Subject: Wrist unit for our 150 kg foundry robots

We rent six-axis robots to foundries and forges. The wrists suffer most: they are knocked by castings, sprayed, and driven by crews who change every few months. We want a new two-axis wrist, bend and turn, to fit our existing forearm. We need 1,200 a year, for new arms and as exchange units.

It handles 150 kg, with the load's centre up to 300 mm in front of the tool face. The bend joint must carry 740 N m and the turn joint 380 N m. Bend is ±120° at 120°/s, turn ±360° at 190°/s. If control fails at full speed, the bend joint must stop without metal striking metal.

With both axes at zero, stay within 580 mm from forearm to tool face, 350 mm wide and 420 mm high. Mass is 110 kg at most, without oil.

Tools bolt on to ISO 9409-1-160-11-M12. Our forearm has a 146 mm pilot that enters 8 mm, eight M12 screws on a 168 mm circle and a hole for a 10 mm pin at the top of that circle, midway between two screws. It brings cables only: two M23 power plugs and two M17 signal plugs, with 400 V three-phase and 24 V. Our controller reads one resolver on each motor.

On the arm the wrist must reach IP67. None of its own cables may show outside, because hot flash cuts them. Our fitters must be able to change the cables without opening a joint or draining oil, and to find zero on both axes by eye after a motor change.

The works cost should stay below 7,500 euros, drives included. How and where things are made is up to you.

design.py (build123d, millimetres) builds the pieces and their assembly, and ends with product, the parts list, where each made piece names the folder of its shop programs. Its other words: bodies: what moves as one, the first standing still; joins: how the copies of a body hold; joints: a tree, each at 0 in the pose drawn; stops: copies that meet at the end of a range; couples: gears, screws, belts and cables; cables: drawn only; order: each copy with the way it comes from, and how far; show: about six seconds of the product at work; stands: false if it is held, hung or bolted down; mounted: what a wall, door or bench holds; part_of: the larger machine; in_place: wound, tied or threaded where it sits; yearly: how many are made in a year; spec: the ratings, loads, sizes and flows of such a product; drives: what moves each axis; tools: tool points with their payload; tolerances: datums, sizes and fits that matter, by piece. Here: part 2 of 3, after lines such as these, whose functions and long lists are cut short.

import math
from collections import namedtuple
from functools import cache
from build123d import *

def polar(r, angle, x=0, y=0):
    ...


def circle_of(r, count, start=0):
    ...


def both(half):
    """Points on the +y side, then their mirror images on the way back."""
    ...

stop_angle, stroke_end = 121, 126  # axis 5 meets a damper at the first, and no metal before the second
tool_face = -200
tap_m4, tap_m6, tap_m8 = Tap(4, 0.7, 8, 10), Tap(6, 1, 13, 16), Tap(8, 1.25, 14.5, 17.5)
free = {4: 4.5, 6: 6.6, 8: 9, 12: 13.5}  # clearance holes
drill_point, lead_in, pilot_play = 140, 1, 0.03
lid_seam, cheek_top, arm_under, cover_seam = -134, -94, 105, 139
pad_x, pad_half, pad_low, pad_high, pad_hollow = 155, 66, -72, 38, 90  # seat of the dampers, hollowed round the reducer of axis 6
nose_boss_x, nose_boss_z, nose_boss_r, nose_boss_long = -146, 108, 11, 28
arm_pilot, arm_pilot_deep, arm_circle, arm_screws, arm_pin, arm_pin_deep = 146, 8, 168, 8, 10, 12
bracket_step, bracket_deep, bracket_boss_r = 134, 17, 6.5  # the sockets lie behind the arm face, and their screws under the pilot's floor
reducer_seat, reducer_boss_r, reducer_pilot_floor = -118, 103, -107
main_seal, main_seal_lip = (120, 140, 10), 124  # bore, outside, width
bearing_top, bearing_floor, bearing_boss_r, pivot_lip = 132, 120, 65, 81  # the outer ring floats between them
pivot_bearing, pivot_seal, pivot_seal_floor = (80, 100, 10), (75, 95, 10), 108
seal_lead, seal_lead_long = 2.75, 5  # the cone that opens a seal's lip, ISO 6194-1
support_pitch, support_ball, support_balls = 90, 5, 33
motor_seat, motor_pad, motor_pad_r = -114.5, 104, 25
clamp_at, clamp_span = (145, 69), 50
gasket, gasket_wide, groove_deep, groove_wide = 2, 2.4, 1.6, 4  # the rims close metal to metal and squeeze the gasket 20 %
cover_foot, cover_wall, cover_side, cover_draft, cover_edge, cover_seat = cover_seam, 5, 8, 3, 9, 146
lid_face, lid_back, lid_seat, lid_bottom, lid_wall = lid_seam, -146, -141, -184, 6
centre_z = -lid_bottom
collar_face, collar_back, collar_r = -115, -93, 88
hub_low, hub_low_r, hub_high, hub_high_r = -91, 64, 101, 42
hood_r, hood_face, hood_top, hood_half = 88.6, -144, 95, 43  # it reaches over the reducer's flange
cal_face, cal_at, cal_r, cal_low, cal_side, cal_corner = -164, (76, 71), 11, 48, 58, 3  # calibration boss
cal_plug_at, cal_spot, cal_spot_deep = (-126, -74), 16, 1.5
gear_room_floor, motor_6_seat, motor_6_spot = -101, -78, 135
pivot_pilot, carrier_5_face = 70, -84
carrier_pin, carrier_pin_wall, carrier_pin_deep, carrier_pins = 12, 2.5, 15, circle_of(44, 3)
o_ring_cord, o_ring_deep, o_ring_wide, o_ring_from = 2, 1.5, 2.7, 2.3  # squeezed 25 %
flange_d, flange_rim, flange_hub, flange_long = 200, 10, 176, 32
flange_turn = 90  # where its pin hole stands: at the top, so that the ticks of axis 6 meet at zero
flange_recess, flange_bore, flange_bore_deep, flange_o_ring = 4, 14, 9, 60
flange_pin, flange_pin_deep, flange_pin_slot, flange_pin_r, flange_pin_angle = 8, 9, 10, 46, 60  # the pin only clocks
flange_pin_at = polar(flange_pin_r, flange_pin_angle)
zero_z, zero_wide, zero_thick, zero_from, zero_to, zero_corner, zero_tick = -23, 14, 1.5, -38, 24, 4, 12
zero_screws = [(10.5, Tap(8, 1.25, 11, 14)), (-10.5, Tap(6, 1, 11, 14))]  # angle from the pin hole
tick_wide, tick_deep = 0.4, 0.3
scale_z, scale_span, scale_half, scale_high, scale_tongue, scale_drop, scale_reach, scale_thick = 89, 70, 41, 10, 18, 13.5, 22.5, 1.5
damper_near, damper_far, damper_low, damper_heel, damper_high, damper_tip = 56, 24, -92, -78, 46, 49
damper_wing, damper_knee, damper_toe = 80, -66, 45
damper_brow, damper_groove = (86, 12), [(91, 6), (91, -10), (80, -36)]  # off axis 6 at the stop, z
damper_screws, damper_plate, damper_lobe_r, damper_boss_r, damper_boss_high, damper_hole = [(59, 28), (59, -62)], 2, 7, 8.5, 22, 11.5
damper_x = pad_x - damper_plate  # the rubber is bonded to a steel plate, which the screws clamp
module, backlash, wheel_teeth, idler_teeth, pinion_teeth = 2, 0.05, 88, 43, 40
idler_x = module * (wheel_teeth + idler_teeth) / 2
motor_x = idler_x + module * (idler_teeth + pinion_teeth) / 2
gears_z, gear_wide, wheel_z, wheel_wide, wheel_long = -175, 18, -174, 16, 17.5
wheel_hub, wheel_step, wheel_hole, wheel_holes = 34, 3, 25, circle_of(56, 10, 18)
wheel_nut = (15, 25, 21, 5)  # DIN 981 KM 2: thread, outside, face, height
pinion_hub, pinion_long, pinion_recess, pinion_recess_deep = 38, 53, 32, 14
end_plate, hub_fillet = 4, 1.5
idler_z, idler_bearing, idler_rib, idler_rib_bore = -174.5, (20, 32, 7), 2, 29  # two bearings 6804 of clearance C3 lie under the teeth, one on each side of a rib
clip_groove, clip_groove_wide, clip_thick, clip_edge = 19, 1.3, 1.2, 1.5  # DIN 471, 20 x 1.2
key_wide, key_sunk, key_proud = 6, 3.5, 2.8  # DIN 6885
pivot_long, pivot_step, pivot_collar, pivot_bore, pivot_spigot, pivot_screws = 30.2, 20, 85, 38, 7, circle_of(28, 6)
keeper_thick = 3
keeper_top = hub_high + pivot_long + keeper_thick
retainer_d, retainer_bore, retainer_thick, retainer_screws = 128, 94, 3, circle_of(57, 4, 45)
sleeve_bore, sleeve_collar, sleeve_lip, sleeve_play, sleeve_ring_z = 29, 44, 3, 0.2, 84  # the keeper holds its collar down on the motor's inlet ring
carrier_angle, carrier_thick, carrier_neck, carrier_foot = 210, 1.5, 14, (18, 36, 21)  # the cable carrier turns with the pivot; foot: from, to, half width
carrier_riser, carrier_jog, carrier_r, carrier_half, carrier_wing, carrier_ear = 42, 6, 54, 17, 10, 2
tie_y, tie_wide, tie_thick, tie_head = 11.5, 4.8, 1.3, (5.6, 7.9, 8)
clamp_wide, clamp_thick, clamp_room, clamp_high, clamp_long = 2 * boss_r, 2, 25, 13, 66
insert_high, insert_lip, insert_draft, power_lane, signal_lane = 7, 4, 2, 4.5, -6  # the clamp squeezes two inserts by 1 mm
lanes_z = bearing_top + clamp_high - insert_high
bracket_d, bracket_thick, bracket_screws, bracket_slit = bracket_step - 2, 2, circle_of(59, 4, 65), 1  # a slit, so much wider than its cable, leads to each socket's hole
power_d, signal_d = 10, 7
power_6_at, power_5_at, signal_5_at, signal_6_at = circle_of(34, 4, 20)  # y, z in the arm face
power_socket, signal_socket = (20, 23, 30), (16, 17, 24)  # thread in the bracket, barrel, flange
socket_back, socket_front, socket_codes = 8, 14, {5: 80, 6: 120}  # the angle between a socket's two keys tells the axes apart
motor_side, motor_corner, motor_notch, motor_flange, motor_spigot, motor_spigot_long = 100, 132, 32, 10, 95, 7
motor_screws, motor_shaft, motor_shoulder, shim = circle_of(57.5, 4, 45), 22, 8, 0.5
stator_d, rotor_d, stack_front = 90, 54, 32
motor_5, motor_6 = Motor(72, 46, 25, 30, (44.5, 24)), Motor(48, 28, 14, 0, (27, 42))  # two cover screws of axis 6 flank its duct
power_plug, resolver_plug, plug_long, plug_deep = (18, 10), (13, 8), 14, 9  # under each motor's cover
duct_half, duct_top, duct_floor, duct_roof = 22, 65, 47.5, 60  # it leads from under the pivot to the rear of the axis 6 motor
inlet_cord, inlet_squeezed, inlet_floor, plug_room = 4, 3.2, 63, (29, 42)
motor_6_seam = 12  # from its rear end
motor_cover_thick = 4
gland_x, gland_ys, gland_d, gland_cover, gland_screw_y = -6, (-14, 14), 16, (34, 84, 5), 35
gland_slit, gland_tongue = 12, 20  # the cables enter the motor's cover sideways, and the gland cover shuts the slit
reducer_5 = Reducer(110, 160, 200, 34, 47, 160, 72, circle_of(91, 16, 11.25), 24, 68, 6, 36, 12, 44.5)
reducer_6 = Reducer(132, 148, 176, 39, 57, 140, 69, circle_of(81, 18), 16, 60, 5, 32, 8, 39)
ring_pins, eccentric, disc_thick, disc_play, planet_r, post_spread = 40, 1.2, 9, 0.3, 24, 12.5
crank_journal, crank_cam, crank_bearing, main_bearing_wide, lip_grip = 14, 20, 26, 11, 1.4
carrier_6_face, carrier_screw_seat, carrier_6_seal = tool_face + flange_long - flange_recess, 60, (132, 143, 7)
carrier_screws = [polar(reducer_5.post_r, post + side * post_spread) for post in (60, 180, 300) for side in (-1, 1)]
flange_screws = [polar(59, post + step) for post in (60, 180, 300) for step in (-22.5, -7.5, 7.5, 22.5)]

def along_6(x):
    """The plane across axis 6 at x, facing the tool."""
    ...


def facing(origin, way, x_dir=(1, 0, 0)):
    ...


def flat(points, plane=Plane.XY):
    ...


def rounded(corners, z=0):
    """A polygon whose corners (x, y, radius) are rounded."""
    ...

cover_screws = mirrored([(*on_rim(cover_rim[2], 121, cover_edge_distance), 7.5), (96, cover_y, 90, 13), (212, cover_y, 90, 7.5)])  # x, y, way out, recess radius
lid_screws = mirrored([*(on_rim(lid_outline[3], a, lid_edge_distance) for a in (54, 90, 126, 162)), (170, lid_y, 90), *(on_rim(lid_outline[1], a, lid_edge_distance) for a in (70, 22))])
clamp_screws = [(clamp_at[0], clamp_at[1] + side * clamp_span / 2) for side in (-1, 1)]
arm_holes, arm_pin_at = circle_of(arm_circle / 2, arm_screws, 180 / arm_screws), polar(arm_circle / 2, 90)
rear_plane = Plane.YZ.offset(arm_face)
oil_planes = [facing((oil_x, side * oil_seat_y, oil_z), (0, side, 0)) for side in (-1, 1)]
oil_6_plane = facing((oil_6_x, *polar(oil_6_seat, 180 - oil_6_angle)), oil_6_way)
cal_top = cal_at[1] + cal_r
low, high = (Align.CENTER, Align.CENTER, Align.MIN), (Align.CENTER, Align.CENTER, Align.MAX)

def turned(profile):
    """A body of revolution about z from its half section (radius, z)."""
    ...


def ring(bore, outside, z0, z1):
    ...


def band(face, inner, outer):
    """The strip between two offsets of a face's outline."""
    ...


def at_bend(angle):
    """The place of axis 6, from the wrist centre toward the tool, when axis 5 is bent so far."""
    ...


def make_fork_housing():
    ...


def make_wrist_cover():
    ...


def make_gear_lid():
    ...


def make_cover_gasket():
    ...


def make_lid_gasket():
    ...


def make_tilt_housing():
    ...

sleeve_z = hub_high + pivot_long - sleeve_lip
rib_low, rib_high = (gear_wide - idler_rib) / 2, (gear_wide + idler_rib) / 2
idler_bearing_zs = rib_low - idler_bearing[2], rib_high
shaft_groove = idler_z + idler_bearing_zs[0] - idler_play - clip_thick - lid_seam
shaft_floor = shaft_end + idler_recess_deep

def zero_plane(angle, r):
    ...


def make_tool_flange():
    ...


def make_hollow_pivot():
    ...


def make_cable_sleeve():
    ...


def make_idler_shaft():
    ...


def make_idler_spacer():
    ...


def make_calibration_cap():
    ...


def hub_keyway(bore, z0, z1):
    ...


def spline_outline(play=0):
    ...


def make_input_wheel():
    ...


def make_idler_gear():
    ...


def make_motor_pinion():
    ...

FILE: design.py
# Moulded rubber


def make_near_damper():
    """Nitrile rubber of 90 Shore A, drawn from its steel plate. It cradles the tilt housing's collar; its brow passes under the calibration boss."""
    at_stop = Pos(-damper_x, 0, 0) * at_bend(stop_angle)
    with BuildPart() as damper:
        extrude(along_6(0) * flat([(damper_far, damper_high), (damper_near, damper_high), (damper_near, damper_knee), (damper_wing, damper_low), (damper_far, damper_low)]), damper_tip, dir=(-1, 0, 0))
        extrude(flat([(0, damper_heel), (-damper_toe, damper_low), (0, damper_low)], Plane.XZ), 2 * damper_wing, dir=(0, -1, 0), mode=Mode.SUBTRACT)
        with Locations(along_6(0)), Locations(*damper_screws):
            Cylinder(damper_boss_r, damper_boss_high, align=low)
        with BuildSketch(Plane(at_stop)):
            Circle(collar_r)
            add(flat([(0, damper_groove[-1][1]), *reversed(damper_groove), damper_brow, (damper_brow[0], collar_r), (0, collar_r)]))
        extrude(amount=-tool_face, mode=Mode.SUBTRACT)
        with Locations(along_6(0)), Locations(*damper_screws):
            Hole(damper_hole / 2)
        with BuildSketch(along_6(0)), Locations((damper_far + 14, damper_heel + 14)):
            RectangleRounded(14, 16, 5)  # keeps the thick wing even
        extrude(amount=28, taper=3, mode=Mode.SUBTRACT)
    return damper.part


def make_far_damper():
    with BuildPart() as damper:
        add(make_near_damper())
        mirror(about=Plane.XZ, mode=Mode.REPLACE)
    return damper.part


def make_clamp_insert():
    """One half, drawn from its grooved face; its two collars straddle the clamp, or the pad under it."""
    with BuildPart() as insert:
        with BuildSketch():
            Rectangle(clamp_wide + insert_lip, clamp_room)
        extrude(amount=insert_high, taper=insert_draft)
        fillet(insert.faces().sort_by(Axis.Z)[-1].edges().filter_by(Axis.X), clamp_thick)
        with BuildSketch(), GridLocations(clamp_wide + insert_lip, 0, 2, 1):
            RectangleRounded(insert_lip, clamp_room + 2 * insert_lip, 1)
        extrude(amount=insert_high + insert_lip, taper=insert_draft)
        for lane, d in ((power_lane, power_d), (signal_lane, signal_d)):
            with Locations((0, lane)):
                Cylinder(d / 2, 2 * clamp_wide, rotation=(0, 90, 0), mode=Mode.SUBTRACT)
    return insert.part


# Pieces from sheet


def plate(face, thick, holes):
    """A flat piece with round holes (diameter, places)."""
    with BuildPart() as part:
        with BuildSketch():
            add(face)
            for d, places in holes:
                with Locations(*places):
                    Circle(d / 2, mode=Mode.SUBTRACT)
        extrude(amount=thick)
    return part.part


def disc(d):
    return Face(Wire.make_circle(d / 2))


def motor_flange_outline():
    with BuildSketch() as sketch:
        Rectangle(motor_side, motor_side)
        Circle(motor_corner / 2, mode=Mode.INTERSECT)
    return sketch.face()


def motor_outline():
    """The square frame, with a groove down each corner for the screws and their key."""
    a, b = motor_side / 2, motor_notch
    return rounded([(*polar(math.hypot(x, y), math.degrees(math.atan2(y, x)) + turn), r) for turn in (0, 90, 180, 270) for x, y, r in ((a, b, 2), (b, b, 8.5), (b, a, 2))])


def make_motor_shim():
    return plate(motor_flange_outline(), shim, [(motor_spigot + 1, [(0, 0)]), (free[8], motor_screws)])


def motor_6_outline():
    """The rear end of the axis 6 motor, with the mouth of its duct."""
    with BuildSketch() as sketch:
        add(motor_outline())
        with Locations((0, duct_top / 2)):
            RectangleRounded(2 * duct_half, duct_top, 4)
    return sketch.face()


def motor_6_opening():
    with BuildSketch() as sketch:
        Circle(plug_room[1])
        with Locations((0, duct_roof / 2)):
            Rectangle(sleeve_bore, duct_roof)
        fillet(sketch.vertices().filter_by(lambda v: v.Y > plug_room[0]).sort_by(Axis.Y)[:2], 6)
        fillet(sketch.vertices().group_by(Axis.Y)[-1], 2)
    return sketch.face()


def motor_cover_screws(motor):
    x, y = motor.cover_screw
    return both([(x, y), (-x, y)])


def make_axis_6_motor_cover():
    return plate(motor_6_outline(), motor_cover_thick, [(free[4], motor_cover_screws(motor_6))])


def make_motor_gasket():
    with BuildPart() as sheet:
        extrude(band(motor_6_opening(), 0.5, 0.5 + gasket_wide), gasket, dir=(0, 0, 1))
    return sheet.part


gland_screws, gland_places = both([(gland_x, gland_screw_y)]), [(gland_x, y) for y in gland_ys]


def make_axis_5_motor_cover():
    with BuildPart() as cover:
        add(plate(motor_outline(), motor_cover_thick, [(free[4], motor_cover_screws(motor_5))]))
        with BuildSketch(), Locations((gland_x, 0)):
            SlotCenterToCenter(gland_ys[1] - gland_ys[0], gland_d + 7, rotation=90)
            Rectangle(motor_side, gland_slit, align=(Align.MAX, Align.CENTER))
        extrude(amount=motor_cover_thick, mode=Mode.SUBTRACT)
        with Locations(*gland_screws):
            Hole(tap_m4.d / 2)
    return cover.part


def make_gland_cover():
    half_x, half_y = gland_cover[0] / 2, gland_cover[1] / 2
    corners = [(gland_x + half_x, half_y, 10), (gland_x - half_x, half_y, 10), (gland_x - half_x, gland_tongue / 2, 4), (-motor_side / 2, gland_tongue / 2, 2)]
    return plate(rounded(both(corners)), gland_cover[2], [(free[4], gland_screws), (gland_d, gland_places)])


def make_bearing_retainer():
    return plate(disc(retainer_d), retainer_thick, [(retainer_bore, [(0, 0)]), (free[6], retainer_screws)])


def make_inner_ring_keeper():
    return plate(disc(pivot_collar), keeper_thick, [(pivot_bore + 1, [(0, 0)]), (free[6], pivot_screws)])


def make_pinion_end_plate():
    return plate(disc(pinion_recess - 2), end_plate, [(free[6], [(0, 0)])])


def make_damper_plate():
    with BuildSketch() as sketch:
        add(rounded([(damper_far, damper_high, 1), (damper_far, damper_heel, 1), (damper_near, damper_heel, 1), (damper_near, damper_high, 1)]))
        with Locations(*damper_screws):
            Circle(damper_lobe_r)
    return plate(sketch.face(), damper_plate, [(free[6], damper_screws)])


def make_connector_bracket():
    with BuildSketch() as sketch:
        Circle(bracket_d / 2)
        for at, socket, cable in ((power_5_at, power_socket, power_d), (power_6_at, power_socket, power_d), (signal_5_at, signal_socket, signal_d), (signal_6_at, signal_socket, signal_d)):
            with Locations(Location(at, math.degrees(math.atan2(at[1], at[0])))):
                Circle(socket[0] / 2 + 0.15, mode=Mode.SUBTRACT)
                Rectangle(bracket_d / 2, cable + bracket_slit, align=(Align.MIN, Align.CENTER), mode=Mode.SUBTRACT)
    return plate(sketch.face(), bracket_thick, [(free[6], bracket_screws)])


def bent(points, thick, plane, wide):
    """A strip bent at one thickness of inner radius along its centre line."""
    with BuildPart() as strip:
        with BuildSketch(plane):
            with BuildLine():
                FilletPolyline(*points, radius=1.5 * thick)
            trace(line_width=thick)
        extrude(amount=wide / 2, both=True)
    return strip.part


def make_cable_clamp():
    foot, side, top = clamp_thick / 2, (clamp_room + clamp_thick) / 2, clamp_high + clamp_thick / 2
    with BuildPart() as clamp:
        add(bent([(-clamp_long / 2, foot), (-side, foot), (-side, top), (side, top), (side, foot), (clamp_long / 2, foot)], clamp_thick, Plane.XZ, clamp_wide))
        with Locations((-clamp_span / 2, 0), (clamp_span / 2, 0)):
            Hole(free[6] / 2)
    return clamp.part


carrier_holes, carrier_top = [polar(math.hypot(*pivot_screws[0]), side * 180 / len(pivot_screws)) for side in (-1, 1)], carrier_wing + signal_d + power_d
carrier_foot_half = [(carrier_foot[0], carrier_foot[2]), (carrier_foot[1] - 5, carrier_foot[2]), (carrier_foot[1], carrier_neck / 2)]
ear_y = tie_y + tie_wide / 2 + 0.5
carrier_wing_half = [(carrier_wing, carrier_neck / 2), (carrier_wing, carrier_half), (carrier_top + carrier_ear, carrier_half), (carrier_top + carrier_ear, ear_y), (carrier_top, ear_y)]  # height, y


def make_cable_carrier():
    """It stands on the keeper, steps over the retainer's screws, and holds both cables one above the other; an ear keeps each tie on."""
    mid, upright = carrier_thick / 2, carrier_r - carrier_thick / 2
    with BuildPart() as carrier:
        add(plate(flat(both(carrier_foot_half)), carrier_thick, [(free[6], carrier_holes)]))
        add(bent([(carrier_foot[1], mid), (carrier_riser, mid), (carrier_riser, mid + carrier_jog), (upright, mid + carrier_jog), (upright, carrier_wing)], carrier_thick, Plane.XZ, carrier_neck))
        extrude(flat([(y, z) for z, y in both(carrier_wing_half)], Plane.YZ.offset(carrier_r)), carrier_thick, dir=(-1, 0, 0))
    return carrier.part


scale_neck = scale_drop - 2 * scale_thick - 1
scale_half_outline = [(scale_tongue / 2, -scale_neck), (scale_tongue / 2 + 12, -scale_high / 2), (scale_half, -scale_high / 2), (scale_half, scale_high / 2)]
scale_tick, scale_upper_tick = 10, 6  # the tongue's tick is for axis 6, the upper one for axis 5


def make_scale_plate():
    mid = scale_thick / 2
    with BuildPart() as scale_plate:
        extrude(flat([*scale_half_outline, *((-x, y) for x, y in reversed(scale_half_outline))]), scale_thick, dir=(0, 0, 1))
        add(bent([(0, mid), (mid - scale_drop, mid), (mid - scale_drop, scale_reach)], scale_thick, Plane.YZ, scale_tongue))
        with Locations((-scale_span / 2, 0), (scale_span / 2, 0)):
            Hole(free[4] / 2)
        with Locations((0, scale_thick - scale_drop, scale_reach - 1)):
            Box(tick_wide, 2 * tick_deep, scale_tick, align=high, mode=Mode.SUBTRACT)
        with Locations((0, (scale_high - scale_upper_tick) / 2 - 0.5, scale_thick)):
            Box(tick_wide, scale_upper_tick, 2 * tick_deep, mode=Mode.SUBTRACT)
    return scale_plate.part


def make_zero_plate():
    """Rolled to the flange's hub, with its tick in line with the pin hole."""
    r = flange_hub / 2
    with BuildPart() as zero:
        revolve(flat([(r, zero_z - zero_wide / 2), (r + zero_thick, zero_z - zero_wide / 2), (r + zero_thick, zero_z + zero_wide / 2), (r, zero_z + zero_wide / 2)], Plane.XZ).rotate(Axis.Z, zero_from), Axis.Z, zero_to - zero_from)
        fillet(zero.edges().filter_by(GeomType.LINE).filter_by(lambda e: e.length < 2 * zero_thick), zero_corner)
        for angle, tap in zero_screws:
            with Locations(zero_plane(angle, r)):
                Cylinder(free[tap.d] / 2, 4 * zero_thick, mode=Mode.SUBTRACT)
        with Locations(zero_plane(0, r + zero_thick)):
            Box(zero_tick, tick_wide, 2 * tick_deep, mode=Mode.SUBTRACT)
    return zero.part


# Bought: the two servo motors. The flange lies on z = 0, the shaft points to +z


def motor_levels(motor):
    """Where the rear shield, the brake and the resolver begin, and where the frame ends."""
    shield = -stack_front - motor.stack - 12
    return shield, shield - 14, shield - 44, shield - 64


def motor_end(motor):
    return motor_levels(motor)[3] - motor.box


def plug_places(motor):
    """The floors of the resolver's and the power's socket, facing the motor's cover."""
    resolver, end = motor_levels(motor)[2:]
    if motor.box:
        return [Pos(x, -y, end - 1) * Rot(180, 0, 0) for x, y in gland_places]
    return [Rot(0, 0, side * 25) * Pos(0, sum(plug_room) / 2 - 0.5, resolver - 1) * Rot(180, 0, 0) for side in (-1, 1)]


def plug_outline(wide, thick):
    """One corner is cut off, so that the plug goes in one way round."""
    return flat([(wide / 2, -thick / 2), (wide / 2, thick / 2), (2 - wide / 2, thick / 2), (-wide / 2, thick / 2 - 2), (-wide / 2, -thick / 2)])


def plug_pocket(wide, thick):
    with BuildPart() as pocket:
        extrude(plug_outline(wide + 0.2, thick + 0.2), plug_deep + 1, dir=(0, 0, 1))
        with Locations((wide / 2, 0, plug_deep - 0.95)):
            Box(1.8, 5, 4, align=high)
    return pocket.part


def motor_duct(end):
    """The cable's way on top of the axis 6 motor: its outside, and the room in it with the inlet and the gasket's step."""
    with BuildPart() as duct:
        extrude(Pos(0, 0, end) * motor_6_outline(), motor_6_seat - end, dir=(0, 0, 1))
        with Locations(facing((0, duct_top, motor_6_seat), (0, 1, 0))):
            Cylinder(duct_half, duct_top, align=high)
        split(bisect_by=Plane.ZX.offset(motor_side / 2 - 1), keep=Keep.TOP)
    with BuildPart() as room:
        with Locations((0, (duct_floor + duct_roof) / 2, end)):
            Box(sleeve_bore, duct_roof - duct_floor, motor_6_seat - end, align=low)
        with Locations(facing((0, duct_floor, motor_6_seat), (0, 1, 0))):
            Cylinder(sleeve_bore / 2, duct_top, align=low)
        with Locations(facing((0, inlet_floor, motor_6_seat), (0, 1, 0))):
            Cylinder(pivot_bore / 2 + 0.25, inlet_cord, align=low)
        extrude(Pos(0, 0, end) * motor_6_opening(), motor_levels(motor_6)[2] - end - 1 - plug_deep, dir=(0, 0, 1))
        with Locations((0, 0, end + 4)):
            Cylinder(plug_room[0], plug_long, align=low, mode=Mode.SUBTRACT)
        extrude(Pos(0, 0, end) * Face(motor_6_opening().outer_wire().offset_2d(groove_wide - 0.4)), groove_deep, dir=(0, 0, 1))
    return duct.part, room.part


def make_motor_frame(motor):
    shield, brake, resolver, end = motor_levels(motor)
    spigot, groove = (motor_spigot - pilot_play) / 2, motor_spigot / 2 - o_ring_deep
    with BuildPart() as frame:
        extrude(motor_flange_outline(), motor_flange, dir=(0, 0, -1))
        extrude(motor_outline(), -motor_end(motor), dir=(0, 0, -1))
        add(turned([(0, 0), (spigot, 0), (spigot, o_ring_from), (groove, o_ring_from), (groove, o_ring_from + o_ring_wide), (spigot, o_ring_from + o_ring_wide), (spigot, motor_spigot_long - 0.5),
                    (spigot - 0.5, motor_spigot_long), (0, motor_spigot_long)]))
        rear = [(8, end + 4), (8, end), (stator_d / 2, end), (stator_d / 2, motor_end(motor))] if motor.box else [(26, end)]
        add(turned([(0, motor_spigot_long), (20, motor_spigot_long), (20, 0), (15, 0), (15, -4), (26, -4), (26, -20), (stator_d / 2, -20), (stator_d / 2, shield), (20, shield), (20, brake), (stator_d / 2, brake),
                    (stator_d / 2, resolver), (26, resolver), (26, end + 4), *rear, (0, motor_end(motor))]), mode=Mode.SUBTRACT)
        with Locations(*motor_screws):
            Hole(free[8] / 2)
        with Locations(*((*p, motor_end(motor)) for p in motor_cover_screws(motor))):
            Cylinder(tap_m4.d / 2, 10, align=low, mode=Mode.SUBTRACT)
        if motor.box:  # its sockets stand on the floor of the connection box
            for place, (wide, thick) in zip(plug_places(motor), (resolver_plug, power_plug)):
                with Locations(place * Pos(0, 0, -2)):
                    Box(wide + 5, thick + 4, plug_deep + 2, align=low)
        else:  # its sockets lie round the resolver, at the end of the duct
            duct, room = motor_duct(end)
            add(duct)
            add(room, mode=Mode.SUBTRACT)
            extrude(Pos(0, 0, end + motor_6_seam) * band(motor_6_outline(), -0.5, 1), 0.8, dir=(0, 0, 1), mode=Mode.SUBTRACT)
        add([plug_pocket(*size).moved(place) for place, size in zip(plug_places(motor), (resolver_plug, power_plug))], mode=Mode.SUBTRACT)
    return frame.part


def make_motor_stator(motor):
    with BuildPart() as stator:
        with BuildSketch(Plane.XY.offset(-stack_front)):
            Circle(stator_d / 2)
            Circle(rotor_d / 2 + 0.6, mode=Mode.SUBTRACT)
            with PolarLocations(34.5, 12):
                Rectangle(11, 9, mode=Mode.SUBTRACT)
        extrude(amount=-motor.stack)
    return stator.part


def make_motor_winding(motor):
    with BuildPart() as winding:
        with Locations((0, 0, -stack_front)), PolarLocations(34.5, 12):
            Box(10.8, 8.8, motor.stack, align=high)
        add([ring(57, 84, z, z + 10) for z in (-stack_front, -stack_front - motor.stack - 10)])
    return winding.part


def key_z(motor):
    return (motor_shoulder + motor.shaft) / 2


def shaft_keyway(shaft, long):
    """A key's seat on the +x side of a shaft along z."""
    with BuildPart() as key:
        with BuildSketch(Plane.YZ.offset(shaft / 2 - key_sunk)):
            SlotOverall(long, key_wide, rotation=90)
        extrude(amount=key_wide)
    return key.part


def make_motor_rotor(motor):
    shield, brake, resolver, end = motor_levels(motor)
    with BuildPart() as rotor:
        revolve(flat([(3, motor.shaft), (motor_shaft / 2 - 0.5, motor.shaft), (motor_shaft / 2, motor.shaft - 0.5), (motor_shaft / 2, motor_shoulder), (12.5, motor_shoulder), (12.5, -19), (15, -19), (15, -stack_front),
                      (rotor_d / 2, -stack_front), (rotor_d / 2, -stack_front - motor.stack), (11, -stack_front - motor.stack), (11, shield - 1), (8.5, shield - 1), (8.5, resolver - 1),
                      (15, resolver - 1), (15, end + 5), (0, end + 5), (0, motor.shaft - 19), (3, motor.shaft - 19)], Plane.XZ), Axis.Z)
        with Locations((0, 0, key_z(motor))):
            add(shaft_keyway(motor_shaft, motor.key), mode=Mode.SUBTRACT)
    return rotor.part


def motor_parts(motor):
    """Each part of a motor in the motor's coordinates."""
    shield, brake, resolver, end = motor_levels(motor)
    return {"frame": make_motor_frame(motor), "stator": make_motor_stator(motor), "winding": make_motor_winding(motor), "rotor": make_motor_rotor(motor),
            "front bearing": ring(25.06, 52, -19, -4), "rear bearing": ring(17.06, 40, shield - 13, shield - 1), "shaft seal": make_lip_seal(25, 40, 7),
            "brake": turned([(14, brake), (43, brake), (43, brake - 28), (11, brake - 28), (11, brake - 9), (38, brake - 9), (38, brake - 4), (14, brake - 4)]),
            "brake disc": turned([(8.5, brake - 1), (13, brake - 1), (13, brake - 4.25), (36, brake - 4.25), (36, brake - 8.75), (8.5, brake - 8.75)]),
            "resolver": ring(31, 52, end + 5, resolver - 1)}


# Bought: the two cycloidal reducers. The carrier's face lies on z = 0, the input is toward -z


def reducer_levels(reducer):
    """The top of the first disc's room, of the rear flange, and of the spur gears."""
    discs = -reducer.front - main_bearing_wide
    return discs, discs - 2 * disc_thick - 1.5, discs - 2 * disc_thick - 12


def cranks(reducer):
    return circle_of(reducer.crank_r, 3)


def posts(reducer, grow=0):
    with BuildSketch() as sketch:
        with PolarLocations(polar(reducer.post_r, post_spread)[0], 3, 60):
            SlotCenterToCenter(2 * polar(reducer.post_r, post_spread)[1], 2 * (reducer.post_r * 0.235 + grow), rotation=90)
    return sketch.sketch


def make_reducer_case(reducer, pins_turn=0):
    discs, rear, spurs = reducer_levels(reducer)
    race, nose_r, spigot_r = reducer.pins_r + 6, (reducer.nose - pilot_play) / 2, (reducer.spigot - pilot_play) / 2
    nose = [(race, -reducer.front)] if reducer is reducer_5 else [(race, -reducer.front), (race + 1, -reducer.front), (race + 1, -6 - carrier_6_seal[2]), (carrier_6_seal[1] / 2, -6 - carrier_6_seal[2]), (carrier_6_seal[1] / 2, -5.5)]
    with BuildPart() as case:
        revolve(flat([*nose, (nose_r - 0.5, nose[-1][1]), (nose_r, nose[-1][1] - 0.5), (nose_r, -reducer.flange_from), (reducer.flange_d / 2, -reducer.flange_from),
                      (reducer.flange_d / 2, 0.7 - reducer.flange_to), (reducer.flange_d / 2 - 0.7, -reducer.flange_to), (spigot_r, -reducer.flange_to), (spigot_r, 1 - reducer.length),
                      (spigot_r - 1, -reducer.length), (race, -reducer.length), (race, rear), (reducer.pins_r, rear), (reducer.pins_r, discs), (race, discs)], Plane.XZ), Axis.Z)
        with Locations((0, 0, discs - 0.25)), PolarLocations(reducer.pins_r, ring_pins, pins_turn):
            Cylinder(reducer.pin_d / 2, discs - rear - 0.5, align=high)
        with Locations(*reducer.holes):
            Hole(free[8] / 2)
    return case.part


def make_reducer_carrier(reducer):
    discs, rear, spurs = reducer_levels(reducer)
    hub, race = (reducer.hub - pilot_play) / 2, reducer.pins_r - 7
    track, step = main_seal[0] / 2, hub_low - carrier_5_face - 0.5
    groove = [(hub, -o_ring_from), (hub - o_ring_deep, -o_ring_from), (hub - o_ring_deep, -o_ring_from - o_ring_wide), (hub, -o_ring_from - o_ring_wide)]
    nose = [*groove, (hub, step), (track - seal_lead, step), (track, step - seal_lead_long), (track, 0.5 - reducer.front)] if reducer is reducer_5 else [(hub, 0.5 - reducer.front)]
    with BuildPart() as carrier:
        revolve(flat([(0, 0), (hub - 0.7, 0), (hub, -0.7), *nose, (race + 3, 0.5 - reducer.front), (race + 3, -reducer.front), (race, -reducer.front), (race, discs), (0, discs)], Plane.XZ), Axis.Z)
        extrude(posts(reducer).moved(Pos(0, 0, discs)), discs - rear, dir=(0, 0, -1))
        add(ring(32, 2 * race, spurs + 1, rear))
        with Locations(*((*p, discs + 9) for p in cranks(reducer))):
            Cylinder(crank_bearing / 2, 60, align=high, mode=Mode.SUBTRACT)
        if reducer is reducer_5:
            with Locations((0, 0, discs + 9)):
                Cylinder(16, 10, align=high, mode=Mode.SUBTRACT)
            with Locations(facing((0, 0, spurs + 1), (0, 0, -1))), Locations(*carrier_screws):
                CounterBoreHole(free[12] / 2, 9.3, -spurs - 1 - carrier_screw_seat, -spurs)
            with Locations(*carrier_pins):
                Cylinder(carrier_pin / 2, carrier_pin_deep, align=high, mode=Mode.SUBTRACT)
        else:
            Hole(13)
            with Locations(*flange_screws):
                Cylinder(tap_m8.d / 2, 14, align=high, mode=Mode.SUBTRACT)
            with Locations(flange_pin_at):
                Cylinder(flange_pin / 2, 8, align=high, mode=Mode.SUBTRACT)
    return carrier.part


def disc_z(reducer, side):
    return reducer_levels(reducer)[0] - 0.5 - (disc_thick + 0.5) * (side < 0)


def make_reducer_disc(reducer, side):
    """A cycloidal disc of 39 lobes; the two stand off to opposite sides."""
    points = []
    for t in (360 * k / (12 * (ring_pins - 1)) for k in range(12 * (ring_pins - 1))):
        at = Vector(polar(reducer.pins_r, t)) - Vector(polar(side * eccentric, ring_pins * t))
        out = (Vector(polar(reducer.pins_r, t)) - Vector(polar(side * eccentric * ring_pins, ring_pins * t))).normalized()
        points.append(at - out * (reducer.pin_d / 2 + disc_play))
    lobes = [Edge.make_spline([points[(k + i) % len(points)] for i in range(13)]) for k in range(0, len(points), 12)]
    with BuildPart() as part:
        with BuildSketch():
            add(Face(Wire(lobes)))
            add(posts(reducer, eccentric + 0.6), mode=Mode.SUBTRACT)
            Circle(14, mode=Mode.SUBTRACT)
            with Locations(*cranks(reducer)):
                Circle(crank_bearing / 2, mode=Mode.SUBTRACT)
        extrude(amount=-disc_thick)
    return part.part


def make_reducer_crank(reducer):
    """A crankshaft with two cams and its spur gear, drawn without teeth."""
    discs, rear, spurs = reducer_levels(reducer)
    with BuildPart() as crank:
        with Locations((0, 0, discs + 8.5)):
            Cylinder(crank_journal / 2, discs + 8.5 - spurs, align=high)
        with Locations(*((side * eccentric, 0, disc_z(reducer, side)) for side in (1, -1))):
            Cylinder(crank_cam / 2, disc_thick, align=high)
        with Locations((0, 0, spurs)):
            Cylinder(planet_r - 0.1, 6, align=high)
    return crank.part


def make_main_bearing(reducer, inner):
    """One ring of an angular-contact bearing; the balls are drawn with the inner one."""
    pitch_r, ball_r, mid = reducer.pins_r - 0.5, 3.5, -main_bearing_wide / 2
    with BuildPart() as bearing:
        add(ring(2 * reducer.pins_r - 14, 2 * pitch_r - 5, -main_bearing_wide, 0) if inner else ring(2 * pitch_r + 5, 2 * reducer.pins_r + 12, -main_bearing_wide, 0))
        with Locations((0, 0, mid)):
            if inner:
                with PolarLocations(pitch_r, 24):
                    Sphere(ball_r)
            else:
                Torus(pitch_r, ball_r + 0.1, mode=Mode.SUBTRACT)
    return bearing.part


wheel_seat = wheel_z + wheel_step - carrier_5_face


def make_input_shaft():
    """The input gear of the axis 5 reducer, on a shaft with splines and a thread."""
    discs, rear, spurs = reducer_levels(reducer_5)
    shoulder, thread_r, tip = wheel_z + wheel_long - carrier_5_face, wheel_nut[0] / 2, wheel_seat - wheel_nut[3] - 0.5
    with BuildPart() as shaft:
        revolve(flat([(0, discs + 8.5), (7.5, discs + 8.5), (7.5, discs), (10, discs), (10, rear), (7.5, rear), (7.5, spurs + 0.5), (reducer_5.sun_r - 0.1, spurs + 0.5), (reducer_5.sun_r - 0.1, shoulder),
                      (thread_r, shoulder), (thread_r, tip + 0.5), (thread_r - 0.5, tip), (0, tip)], Plane.XZ), Axis.Z)
        extrude(Pos(0, 0, shoulder) * spline_outline(0.02), shoulder - wheel_seat - 1, dir=(0, 0, -1))
    return shaft.part


def make_input_gear():
    """The input gear of the axis 6 reducer, bored for the motor's shaft."""
    spurs = reducer_levels(reducer_6)[2]
    floor, mouth = carrier_6_face - motor_6_seat + motor_6.shaft, carrier_6_face - motor_6_seat + motor_shoulder + 1
    with BuildPart() as gear:
        revolve(flat([(free[6] / 2, spurs), (reducer_6.sun_r - 0.1, spurs), (reducer_6.sun_r - 0.1, spurs - 6.5), (18, spurs - 6.5), (18, mouth), (motor_shaft / 2 + 0.5, mouth), (motor_shaft / 2, mouth + 0.5),
                      (motor_shaft / 2, floor), (free[6] / 2, floor)], Plane.XZ), Axis.Z)
        add(hub_keyway(motor_shaft, mouth, floor), mode=Mode.SUBTRACT)
    return gear.part


def reducer_parts(reducer, turn=0):
    """The copies of each part of a reducer, in the reducer's coordinates."""
    discs, rear, spurs = reducer_levels(reducer)
    crank, outer, inner = make_reducer_crank(reducer), make_main_bearing(reducer, False), make_main_bearing(reducer, True)
    journal, needles = ring(crank_journal + 0.06, crank_bearing, -9, 0), ring(crank_cam + 0.06, crank_bearing, -disc_thick, 0)
    return {"case": [make_reducer_case(reducer, turn)], "carrier": [make_reducer_carrier(reducer)],
            "main bearing outer ring": [Pos(0, 0, z) * outer for z in (-reducer.front, rear)], "main bearing inner ring": [Pos(0, 0, z) * inner for z in (-reducer.front, rear)],
            "crankshaft": [Pos(*p) * crank for p in cranks(reducer)], "crank bearing": [Pos(*p, z) * journal for z in (discs + 9, rear) for p in cranks(reducer)],
            "front disc": [Pos(eccentric, 0, disc_z(reducer, 1)) * make_reducer_disc(reducer, 1)], "rear disc": [Pos(-eccentric, 0, disc_z(reducer, -1)) * make_reducer_disc(reducer, -1)],
            "needle bearing": [Pos(x + side * eccentric, y, disc_z(reducer, side)) * needles for side in (1, -1) for x, y in cranks(reducer)]}


# Bought: standard parts


def hex_socket(across, deep, top):
    return Solid.extrude(flat([(*p, top) for p in circle_of(across / math.sqrt(3), 6)]), (0, 0, -deep))


def shank(d, long):
    return [(0, -long), (d / 2 - 0.6, -long), (d / 2, 0.6 - long), (d / 2, 0)]


@cache
def make_cap_screw(d, long):
    head, key = {4: (7, 3), 6: (10, 5), 8: (13, 6), 12: (18, 10)}[d]
    with BuildPart() as screw:
        revolve(flat([*shank(d, long), (head / 2, 0), (head / 2, 0.9 * d), (head / 2 - 0.1 * d, d), (0, d)], Plane.XZ), Axis.Z)
        add(hex_socket(key, 0.55 * d, d), mode=Mode.SUBTRACT)
    return screw.part


@cache
def make_button_screw(d, long):
    head, key, tall = *{4: (7.6, 2.5), 6: (10.5, 4), 8: (14, 5)}[d], 0.55 * d
    with BuildPart() as screw:
        with BuildSketch(Plane.XZ):
            with BuildLine():
                Polyline((0.35 * d, tall), (0, tall), *shank(d, long), (head / 2, 0), (head / 2, 0.15 * tall))
                RadiusArc((head / 2, 0.15 * tall), (0.35 * d, tall), -0.9 * d)
            make_face()
        revolve(axis=Axis.Z)
        add(hex_socket(key, 0.6 * tall, tall), mode=Mode.SUBTRACT)
    return screw.part


def make_screw_plug(d, long, collar, key):
    with BuildPart() as plug:
        revolve(flat([*shank(d, long), (collar / 2, 0), (collar / 2, 2.5), (collar / 2 - 0.5, 3), (0, 3)], Plane.XZ), Axis.Z)
        add(hex_socket(key, 5, 3), mode=Mode.SUBTRACT)
    return plug.part


def make_dowel(d, long):
    return turned([(0, 0), (d / 2 - 0.8, 0), (d / 2, 0.8), (d / 2, long - 0.8), (d / 2 - 0.8, long), (0, long)])


def make_spring_pin(d, long, wall):
    """ISO 8752, drawn as fitted; its slot faces -y."""
    with BuildPart() as pin:
        Cylinder(d / 2, long)
        chamfer(pin.edges().filter_by(GeomType.CIRCLE), 2.2, wall / 2)
        Hole(d / 2 - wall)
        Box(1.4, d, long, align=(Align.CENTER, Align.MAX, Align.CENTER), mode=Mode.SUBTRACT)
    return pin.part


def make_o_ring(bore, cord=o_ring_cord):
    return Solid.make_torus((bore + cord) / 2, cord / 2)


def make_lip_seal(bore, outside, wide):
    """The air side lies on z = 0; a dust lip stands before the sprung one."""
    r, room = bore / 2, (outside - bore) / 2
    shape = [(0.93, 0), (1, 0.1), (1, 0.9), (0.93, 1), (0.76, 1), (0.72, 0.28), (0.4, 0.28), (0.33, 0.45), (0.4, 0.9), (0.25, 0.95), (0, 0.72), (0.2, 0.28), (0, 0.1), (0, 0.04), (0.22, 0)]
    return turned([(r + a * room, b * wide) for a, b in shape])


def make_parallel_key(long):
    """DIN 6885 A, lying on z = 0."""
    with BuildPart() as key:
        with BuildSketch():
            SlotOverall(long, key_wide)
        extrude(amount=key_wide)
        chamfer(key.faces().sort_by(Axis.Z)[0].edges() + key.faces().sort_by(Axis.Z)[-1].edges(), 0.3)
    return key.part


def in_keyway(shaft, z):
    return Location(facing((shaft / 2 - key_sunk, 0, z), (1, 0, 0), (0, 0, 1)))


def make_slotted_nut(thread, outside, face, tall):
    """DIN 981; its narrow face bears on z = 0."""
    with BuildPart() as nut:
        revolve(flat([(thread / 2, 0), (face / 2, 0), (outside / 2, 1.2), (outside / 2, tall), (thread / 2, tall)], Plane.XZ), Axis.Z)
        with PolarLocations(outside / 2, 4):
            Box(3.8, 4, tall, align=low, mode=Mode.SUBTRACT)
    return nut.part


def make_shaft_circlip(lug=4, back=2.6, hole=2, gap=3.6):
    """DIN 471, 20 x 1.2."""
    inner = clip_groove / 2
    reach, across = inner + lug - hole, gap / 2 + hole
    with BuildPart() as clip:
        with BuildSketch() as sketch:
            with Locations((0, 0.2 * back)):
                Circle(inner + 0.8 * back)
            Rectangle(gap + 4 * hole, inner + lug, align=(Align.CENTER, Align.MAX))
            Circle(inner + lug, mode=Mode.INTERSECT)
            Circle(inner, mode=Mode.SUBTRACT)
            Rectangle(gap, 2 * inner, align=(Align.CENTER, Align.MAX), mode=Mode.SUBTRACT)
            fillet(sketch.vertices(), 0.15 * back)
            with Locations(*((side * across, -math.sqrt(reach**2 - across**2)) for side in (-1, 1))):
                Circle(hole / 2, mode=Mode.SUBTRACT)
        extrude(amount=clip_thick)
    return clip.part


def make_support_ring(bore, outside):
    """One ring of the thin-section bearing, with the balls' groove."""
    wide = pivot_bearing[2]
    with BuildPart() as race:
        with BuildSketch(Plane.XZ):
            with Locations(((bore + outside) / 4, wide / 2)):
                Rectangle((outside - bore) / 2, wide)
            chamfer(vertices(), 0.4)
            with Locations((support_pitch / 2, wide / 2)):
                Circle(0.52 * support_ball, mode=Mode.SUBTRACT)
        revolve(axis=Axis.Z)
    return race.part


def make_support_balls():
    mid = pivot_bearing[2] / 2
    with BuildPart() as balls:
        with BuildSketch(Plane.XZ), Locations((support_pitch / 2, mid + 0.2 * support_ball)):
            Rectangle(0.35 * support_ball, 0.8 * support_ball)
        revolve(axis=Axis.Z)
        with Locations((0, 0, mid)), PolarLocations(support_pitch / 2, support_balls):
            Sphere(support_ball / 2)
    return balls.part


def hexagon(across, z0, z1):
    return hex_socket(across, z1 - z0, z1)


def make_panel_socket(thread, barrel, collar, code):
    """A socket for the forearm's harness, with two keys; its collar bears on z = 0."""
    with BuildPart() as socket:
        revolve(flat([(0, -socket_back), (thread / 2, -socket_back), (thread / 2, 0), (collar / 2, 0), (collar / 2, 3), (barrel / 2, 3), (barrel / 2, socket_front), (barrel / 2 - 1.5, socket_front),
                      (barrel / 2 - 1.5, 4), (0, 4)], Plane.XZ), Axis.Z)
        with Locations((0, 0, 4)):
            with PolarLocations(barrel / 4, 8):
                Cylinder(barrel / 30, 7, align=low)
            with PolarLocations(barrel / 2 - 1.7, 2, 0, 2 * code):
                Box(1.4, 2, 9, align=low)
    return socket.part


def make_panel_nut(thread):
    with BuildPart() as nut:
        add(hexagon(thread + 4, -3, 0))
        Hole(thread / 2)
    return nut.part


def make_motor_plug(wide, thick):
    """Its tip lies on z = 0; the latch is an arm that a thumb presses in."""
    barb = plug_deep - 1
    with BuildPart() as plug:
        extrude(plug_outline(wide, thick), plug_long, dir=(0, 0, 1))
        with Locations((wide / 2 - 1.7, 0, 1.5)):
            Box(1.4, thick, plug_long, align=low, mode=Mode.SUBTRACT)
        extrude(flat([(wide / 2, barb - 3), (wide / 2 + 0.6, barb - 0.4), (wide / 2 + 0.6, barb), (wide / 2, barb)], Plane.XZ), 2, both=True)
    return plug.part


def make_cable_tie():
    """Drawn shut round the carrier's wing and both cables, with its head on the inner side."""
    back, lean = carrier_r - carrier_thick, math.atan((power_d - signal_d) / (power_d + signal_d))
    corners = [(carrier_r + d / 2 * (1 + math.tan(math.pi / 4 + side * lean)), z) for d, z, side in ((signal_d, carrier_wing, -1), (power_d, carrier_top, 1))]
    with BuildSketch() as bundle:
        add(flat([(back, carrier_wing), *corners, (back, carrier_top)]))
        for d, row in ((signal_d, 0), (power_d, -1)):
            fillet(bundle.vertices().group_by(Axis.Y)[row].sort_by(Axis.X)[-1], d / 2)
    with BuildPart() as tie:
        extrude(Plane.XZ * Face(bundle.face().outer_wire().offset_2d(tie_thick), [bundle.face().outer_wire()]), tie_wide / 2, both=True)
        with Locations((back - tie_head[0] / 2, 0, (carrier_wing + carrier_top) / 2)):
            Box(*tie_head)
    return tie.part


def make_cable_gland():
    with BuildPart() as gland:
        revolve(flat([(0, -6), (gland_d / 2, -6), (gland_d / 2, 16), (gland_d / 2 + 1, 16), (gland_d / 2 - 1, 20), (0, 20)], Plane.XZ), Axis.Z)
        add([hexagon(20, 0, 3), hexagon(20, 6, 16)])
        Hole(power_d / 2 + 0.1)
    return gland.part


def over(plane, places, piece, z=0):
    return [Location(plane) * Pos(*p[:2], z) * piece for p in places]


if __name__ == "__main__":
    centre, flip = Pos(0, 0, centre_z), Rot(180, 0, 0)
    at_reducer_5, at_reducer_6 = centre * Pos(0, 0, carrier_5_face), centre * Location(along_6(carrier_6_face)) * Rot(0, 0, flange_turn)

    at_case_6, at_flange = centre * Location(along_6(carrier_6_face)), centre * Location(along_6(tool_face)) * Rot(0, 0, flange_turn)
    at_motor_5, at_motor_6 = centre * Pos(motor_x, 0, motor_seat + shim) * flip, centre * Location(along_6(motor_6_seat))
    half_tooth = Rot(0, 0, 180 / pinion_teeth)
    at_rotor_5, at_rotor_6 = centre * Pos(motor_x, 0, motor_seat + shim) * half_tooth * flip, at_motor_6 * Rot(0, 0, flange_turn)
    at_pinion, at_idler, at_idler_shaft = centre * Pos(motor_x, 0, gears_z) * half_tooth, centre * Pos(idler_x, 0, idler_z), centre * Pos(idler_x, 0, lid_seam)
    at_bracket, at_scale = centre * Location(rear_plane) * Pos(0, 0, -bracket_deep), centre * Location(along_6(hood_face)) * Pos(0, scale_z)
    cover_5, cover_6 = motor_end(motor_5) - motor_cover_thick, motor_end(motor_6) - motor_cover_thick
    m5, m6, r5, r6 = motor_parts(motor_5), motor_parts(motor_6), reducer_parts(reducer_5), reducer_parts(reducer_6, flange_turn)
    m4x10, m4x12, m6x12, m6x16, m6x20, m8x25, m8x30 = (make_cap_screw(*size) for size in ((4, 10), (4, 12), (6, 12), (6, 16), (6, 20), (8, 25), (8, 30)))
    washer, cap, motor_o_ring, short_key = ring(8.4, 16, 0, 1.6), make_calibration_cap(), Pos(0, 0, o_ring_from + o_ring_wide / 2), make_parallel_key(14)
    spigot_o_ring, oil_plug, oil_ring = make_o_ring(motor_spigot - 2 * o_ring_deep), make_screw_plug(10, 8, 14, 5), ring(10.2, 14, 0, 1)
    idler_inner, idler_outer, input_bearing = ring(idler_bearing[0], 23.8, 0, idler_bearing[2]), ring(24, idler_bearing[1], 0, idler_bearing[2]), ring(15.06, 32, -9, 0)
    power_nut, signal_nut = make_panel_nut(power_socket[0]), make_panel_nut(signal_socket[0])
    power_end, resolver_end, gland, tie = make_motor_plug(*power_plug), make_motor_plug(*resolver_plug), make_cable_gland(), make_cable_tie()
    plugs = [[at * place for place in plug_places(motor)] for at, motor in ((at_motor_5, motor_5), (at_motor_6, motor_6))]
    at_carrier, squeeze = centre * Pos(0, 0, keeper_top) * Rot(0, 0, carrier_angle), (gasket - groove_deep) / 2
    pivot_heads = [(*p, keeper_top + carrier_thick * any(math.dist(p, tuple((Rot(0, 0, carrier_angle) * Pos(*h)).position)[:2]) < 1 for h in carrier_holes)) for p in pivot_screws]
    damper_back, insert, spring_pin = make_damper_plate(), make_clamp_insert(), make_spring_pin(carrier_pin, 2 * carrier_pin_deep, carrier_pin_wall)
    bearing_z, button = hub_high + pivot_step, make_button_screw(6, 12)
    assembly = Compound(children=[
        centre * make_fork_housing(),  # Fork housing-1
        centre * make_wrist_cover(),  # Wrist cover-1
        centre * Pos(0, 0, cover_seam - groove_deep - squeeze) * make_cover_gasket(),  # Cover gasket-1
        *over(centre, cover_screws, m6x16, cover_seat),  # Cover screw
        centre * make_gear_lid(),  # Gear lid-1
        centre * Pos(0, 0, lid_seam - squeeze) * make_lid_gasket(),  # Lid gasket-1
        *over(centre * flip, lid_screws, m6x16, -lid_seat),  # Lid screw
        *[centre * Location(p) * oil_ring for p in oil_planes],  # Axis 5 plug ring
        *[centre * Location(p) * Pos(0, 0, 1) * oil_plug for p in oil_planes],  # Axis 5 oil plug
        *[centre * place * damper_back for place in (Location(along_6(pad_x)), Location(along_6(damper_x)) * Rot(0, 180, 0))],  # Damper plate
        centre * Pos(damper_x, 0, 0) * make_near_damper(),  # Near damper-1
        centre * Pos(damper_x, 0, 0) * make_far_damper(),  # Far damper-1
        *over(centre * Location(along_6(damper_x)), [(side * y, z) for side in (1, -1) for y, z in damper_screws], button),  # Damper screw, thread lock
        centre * Location(along_6(nose_boss_x)) * Pos(0, nose_boss_z) * cap,  # Calibration cap-1
        centre * Location(rear_plane) * Pos(*arm_pin_at, -arm_pin_deep) * make_dowel(arm_pin, 2 * arm_pin_deep),  # Arm pin-1
        at_bracket * make_connector_bracket(),  # Connector bracket-1
        *over(at_bracket, bracket_screws, m6x12, bracket_thick),  # Bracket screw, thread lock
        at_bracket * Pos(*power_5_at, bracket_thick) * make_panel_socket(*power_socket, socket_codes[5]),  # Axis 5 power socket-1
        at_bracket * Pos(*power_6_at, bracket_thick) * make_panel_socket(*power_socket, socket_codes[6]),  # Axis 6 power socket-1
        *over(at_bracket, [power_5_at, power_6_at], power_nut),  # Power socket nut
        at_bracket * Pos(*signal_5_at, bracket_thick) * make_panel_socket(*signal_socket, socket_codes[5]),  # Axis 5 signal socket-1
        at_bracket * Pos(*signal_6_at, bracket_thick) * make_panel_socket(*signal_socket, socket_codes[6]),  # Axis 6 signal socket-1
        *over(at_bracket, [signal_5_at, signal_6_at], signal_nut),  # Signal socket nut
        *[centre * Pos(*clamp_at, lanes_z) * Rot(0, turn, 0) * insert for turn in (180, 0)],  # Clamp insert
        centre * Pos(*clamp_at, bearing_top) * Rot(0, 0, 90) * make_cable_clamp(),  # Cable clamp-1
        *over(centre, clamp_screws, m6x12, bearing_top + clamp_thick),  # Clamp screw, thread lock
        at_motor_5 * m5["frame"],  # Axis 5 motor frame-1
        at_motor_5 * m5["stator"],  # Axis 5 motor stator-1
        at_motor_5 * m5["winding"],  # Axis 5 motor winding-1
        at_rotor_5 * m5["rotor"],  # Axis 5 motor rotor-1
        at_motor_5 * m5["front bearing"],  # Axis 5 motor front bearing-1
        at_motor_5 * m5["rear bearing"],  # Axis 5 motor rear bearing-1
        at_motor_5 * m5["shaft seal"],  # Axis 5 motor shaft seal-1
        at_motor_5 * m5["brake"],  # Axis 5 motor brake-1
        at_motor_5 * m5["brake disc"],  # Axis 5 motor brake disc-1
        at_motor_5 * m5["resolver"],  # Axis 5 motor resolver-1
        at_motor_5 * motor_o_ring * spigot_o_ring,  # Motor O-ring-1
        at_motor_5 * make_motor_shim(),  # Motor shim-1
        *over(at_motor_5 * flip, motor_screws, washer, motor_flange),  # Motor washer
        *over(at_motor_5 * flip, motor_screws, m8x25, motor_flange + 1.6),  # Motor screw, thread lock
        *[place * resolver_end for place, _ in plugs],  # Resolver plug
        *[place * power_end for _, place in plugs],  # Motor power plug
        at_motor_5 * Pos(0, 0, cover_5) * make_axis_5_motor_cover(),  # Axis 5 motor cover-1
        *over(at_motor_5 * flip, motor_cover_screws(motor_5), m4x12, -cover_5),  # Motor cover screw
        at_motor_5 * Pos(0, 0, cover_5 - gland_cover[2]) * make_gland_cover(),  # Gland cover-1
        *over(at_motor_5 * flip, gland_screws, m4x10, gland_cover[2] - cover_5),  # Gland cover screw
        *over(at_motor_5 * flip, gland_places, gland, gland_cover[2] - cover_5),  # Cable gland
        at_rotor_5 * in_keyway(motor_shaft, key_z(motor_5)) * make_parallel_key(motor_5.key),  # Pinion key-1
        at_pinion * make_motor_pinion(),  # Motor pinion-1
        at_pinion * Pos(0, 0, pinion_recess_deep - end_plate) * make_pinion_end_plate(),  # Pinion end plate-1
        at_pinion * Pos(0, 0, pinion_recess_deep - end_plate) * flip * m6x20,  # Pinion screw, thread lock-1
        at_idler_shaft * make_idler_shaft(),  # Idler shaft-1
        at_idler * make_idler_gear(),  # Idler gear-1
        *[at_idler * Pos(0, 0, z) * idler_inner for z in idler_bearing_zs],  # Idler bearing inner ring
        *[at_idler * Pos(0, 0, z) * idler_outer for z in idler_bearing_zs],  # Idler bearing outer ring
        at_idler * Pos(0, 0, rib_low) * make_idler_spacer(),  # Idler spacer-1
        at_idler_shaft * Pos(0, 0, shaft_groove) * make_shaft_circlip(),  # Idler circlip-1
        at_idler_shaft * Pos(0, 0, shaft_floor) * flip * make_cap_screw(8, 60),  # Idler screw, thread lock-1
        centre * Pos(0, 0, wheel_z) * make_input_wheel(),  # Input wheel-1
        centre * Pos(0, 0, wheel_z + wheel_step) * flip * make_slotted_nut(*wheel_nut),  # Wheel nut, thread lock-1
        at_reducer_5 * r5["case"][0],  # Axis 5 reducer case-1
        at_reducer_5 * r5["carrier"][0],  # Axis 5 reducer carrier-1
        at_reducer_5 * make_input_shaft(),  # Axis 5 reducer input gear-1
        *[at_reducer_5 * Pos(0, 0, z) * input_bearing for z in (reducer_levels(reducer_5)[0] + 9, reducer_levels(reducer_5)[1])],  # Axis 5 reducer input bearing
        *[at_reducer_5 * p for p in r5["main bearing outer ring"]],  # Axis 5 reducer main bearing outer ring
        *[at_reducer_5 * p for p in r5["main bearing inner ring"]],  # Axis 5 reducer main bearing inner ring
        *[at_reducer_5 * p for p in r5["crankshaft"]],  # Axis 5 reducer crankshaft
        *[at_reducer_5 * p for p in r5["crank bearing"]],  # Axis 5 reducer crank bearing
        *[at_reducer_5 * p for p in r5["needle bearing"]],  # Axis 5 reducer needle bearing
        at_reducer_5 * r5["front disc"][0],  # Axis 5 reducer front disc-1
        at_reducer_5 * r5["rear disc"][0],  # Axis 5 reducer rear disc-1
        *over(at_reducer_5 * flip, reducer_5.holes, m8x25, reducer_5.flange_to),  # Case screw
        *over(at_reducer_5 * flip, carrier_screws, make_cap_screw(12, 75), carrier_screw_seat),  # Carrier screw, thread lock
        *[at_reducer_5 * Location(p, math.degrees(math.atan2(p[1], p[0]))) * spring_pin for p in carrier_pins],  # Carrier pin
        at_reducer_5 * Pos(0, 0, -o_ring_from - o_ring_wide / 2) * make_o_ring(reducer_5.hub - 2 * o_ring_deep),  # Carrier O-ring-1
        centre * Pos(0, 0, reducer_pilot_floor + main_seal[2]) * flip * make_lip_seal(*main_seal),  # Gear side seal-1
        centre * Pos(0, 0, pivot_seal_floor + pivot_seal[2]) * flip * make_lip_seal(*pivot_seal),  # Pivot seal-1
        centre * Pos(0, 0, bearing_z) * make_support_ring(support_pitch + 0.6 * support_ball, pivot_bearing[1]),  # Support bearing outer ring-1
        centre * Pos(0, 0, bearing_z) * make_support_ring(pivot_bearing[0], support_pitch - 0.6 * support_ball),  # Support bearing inner ring-1
        centre * Pos(0, 0, bearing_z) * make_support_balls(),  # Support bearing balls-1
        centre * Pos(0, 0, bearing_top) * make_bearing_retainer(),  # Bearing retainer-1
        *over(centre, retainer_screws, button, bearing_top + retainer_thick),  # Retainer screw, thread lock
        centre * Pos(0, 0, hub_high) * make_hollow_pivot(),  # Hollow pivot-1
        centre * Pos(0, 0, hub_high + pivot_long) * make_inner_ring_keeper(),  # Inner ring keeper-1
        at_carrier * make_cable_carrier(),  # Cable carrier-1
        *over(at_carrier, [(0, -tie_y), (0, tie_y)], tie),  # Cable tie
        *[centre * Pos(*p) * make_cap_screw(6, 55) for p in pivot_heads],  # Pivot screw
        centre * Pos(0, 0, sleeve_z) * make_cable_sleeve(),  # Cable sleeve-1
        centre * Pos(0, 0, sleeve_ring_z) * make_o_ring(pivot_bore - 2 * o_ring_deep),  # Sleeve O-ring-1
        centre * Pos(0, 0, inlet_floor + inlet_squeezed / 2) * make_o_ring(sleeve_bore, inlet_cord),  # Inlet O-ring-1
        centre * Pos(0, 0, hub_high - o_ring_from - o_ring_wide / 2) * make_o_ring(pivot_pilot - 2 * o_ring_deep),  # Pivot O-ring-1
        centre * make_tilt_housing(),  # Tilt housing-1
        centre * Location(along_6(cal_face)) * Pos(*cal_at) * cap,  # Calibration cap-2
        centre * Pos(*cal_plug_at, cal_top - cal_spot_deep) * make_screw_plug(8, 8, 12, 4),  # Calibration plug-1
        centre * Location(oil_6_plane) * ring(12.2, 16, 0, 1.5),  # Axis 6 plug ring-1
        centre * Location(oil_6_plane) * Pos(0, 0, 1.5) * make_screw_plug(12, 12, 17, 6),  # Axis 6 oil plug-1
        at_scale * make_scale_plate(),  # Scale plate-1
        *over(at_scale, [(side * scale_span / 2, 0) for side in (-1, 1)], make_button_screw(4, 8), scale_thick),  # Scale screw, thread lock
        at_motor_6 * m6["frame"],  # Axis 6 motor frame-1
        at_motor_6 * m6["stator"],  # Axis 6 motor stator-1
        at_motor_6 * m6["winding"],  # Axis 6 motor winding-1
        at_rotor_6 * m6["rotor"],  # Axis 6 motor rotor-1
        at_motor_6 * m6["front bearing"],  # Axis 6 motor front bearing-1
        at_motor_6 * m6["rear bearing"],  # Axis 6 motor rear bearing-1
        at_motor_6 * m6["shaft seal"],  # Axis 6 motor shaft seal-1
        at_motor_6 * m6["brake"],  # Axis 6 motor brake-1
        at_motor_6 * m6["brake disc"],  # Axis 6 motor brake disc-1
        at_motor_6 * m6["resolver"],  # Axis 6 motor resolver-1
        at_motor_6 * motor_o_ring * spigot_o_ring,  # Motor O-ring-2
        *over(at_motor_6 * flip, motor_screws, washer, motor_flange),  # Motor washer
        *over(at_motor_6 * flip, motor_screws, m8x25, motor_flange + 1.6),  # Motor screw, thread lock
        at_motor_6 * Pos(0, 0, motor_end(motor_6) - squeeze) * make_motor_gasket(),  # Motor gasket-1
        at_motor_6 * Pos(0, 0, cover_6) * make_axis_6_motor_cover(),  # Axis 6 motor cover-1
        *over(at_motor_6 * flip, motor_cover_screws(motor_6), m4x12, -cover_6),  # Motor cover screw
        at_rotor_6 * in_keyway(motor_shaft, key_z(motor_6)) * short_key,  # Short key-1
        at_reducer_6 * make_input_gear(),  # Axis 6 reducer input gear-1
        at_reducer_6 * Pos(0, 0, reducer_levels(reducer_6)[2]) * m6x20,  # Input gear screw, thread lock-1
        at_case_6 * r6["case"][0],  # Axis 6 reducer case-1
        at_reducer_6 * r6["carrier"][0],  # Axis 6 reducer carrier-1
        at_case_6 * Pos(0, 0, -6) * flip * make_lip_seal(carrier_6_seal[0] - lip_grip, *carrier_6_seal[1:]),  # Axis 6 reducer seal-1
        *[at_case_6 * p for p in r6["main bearing outer ring"]],  # Axis 6 reducer main bearing outer ring
        *[at_reducer_6 * p for p in r6["main bearing inner ring"]],  # Axis 6 reducer main bearing inner ring
        *[at_reducer_6 * p for p in r6["crankshaft"]],  # Axis 6 reducer crankshaft
        *[at_reducer_6 * p for p in r6["crank bearing"]],  # Axis 6 reducer crank bearing
        *[at_reducer_6 * p for p in r6["needle bearing"]],  # Axis 6 reducer needle bearing
        at_reducer_6 * r6["front disc"][0],  # Axis 6 reducer front disc-1
        at_reducer_6 * r6["rear disc"][0],  # Axis 6 reducer rear disc-1
        *over(at_case_6, reducer_6.holes, m8x30, -reducer_6.flange_from),  # Ring screw
        centre * Location(along_6(collar_face + o_ring_deep / 2)) * make_o_ring(reducer_6.spigot),  # Case O-ring-1
        at_flange * make_tool_flange(),  # Tool flange-1
        at_reducer_6 * Pos(*flange_pin_at, -8) * make_dowel(flange_pin, 16),  # Flange pin-1
        at_reducer_6 * Pos(0, 0, o_ring_deep / 2) * make_o_ring(flange_o_ring + 1),  # Flange O-ring-1
        *over(at_flange, flange_screws, m8x30, -flange_bore_deep),  # Flange screw
        at_flange * make_zero_plate(),  # Zero plate-1
        at_flange * Location(zero_plane(zero_screws[0][0], flange_hub / 2 + zero_thick)) * make_button_screw(8, 10),  # Large zero screw, thread lock-1
        at_flange * Location(zero_plane(zero_screws[1][0], flange_hub / 2 + zero_thick)) * make_button_screw(6, 10),  # Small zero screw, thread lock-1
    ])


# The product

orange = "#f2650f paint"
motor_5_name = "AC servo motor 2.2 kW, 400 V, 7 N m at 3000 rpm, 20 N m peak, 4500 rpm at most, 100 mm frame, with 8 N m spring brake 24 V, resolver and PTC thermal protector"
motor_6_name = "AC servo motor 1.5 kW, 400 V, 4.6 N m at 3000 rpm, 13 N m peak, 4500 rpm at most, 100 mm frame, with 8 N m spring brake 24 V, resolver and PTC thermal protector"
reducer_5_name = "two-stage cycloidal reducer size 100, ratio 81, 1000 N m, with angular-contact main bearings"
reducer_6_name = "two-stage cycloidal reducer size 60, ratio 121, 600 N m, with angular-contact main bearings"
motor_grams = {5: (2750, 1550, 1050, 1900), 6: (2200, 1030, 830, 1400)}  # frame, stator, winding, rotor
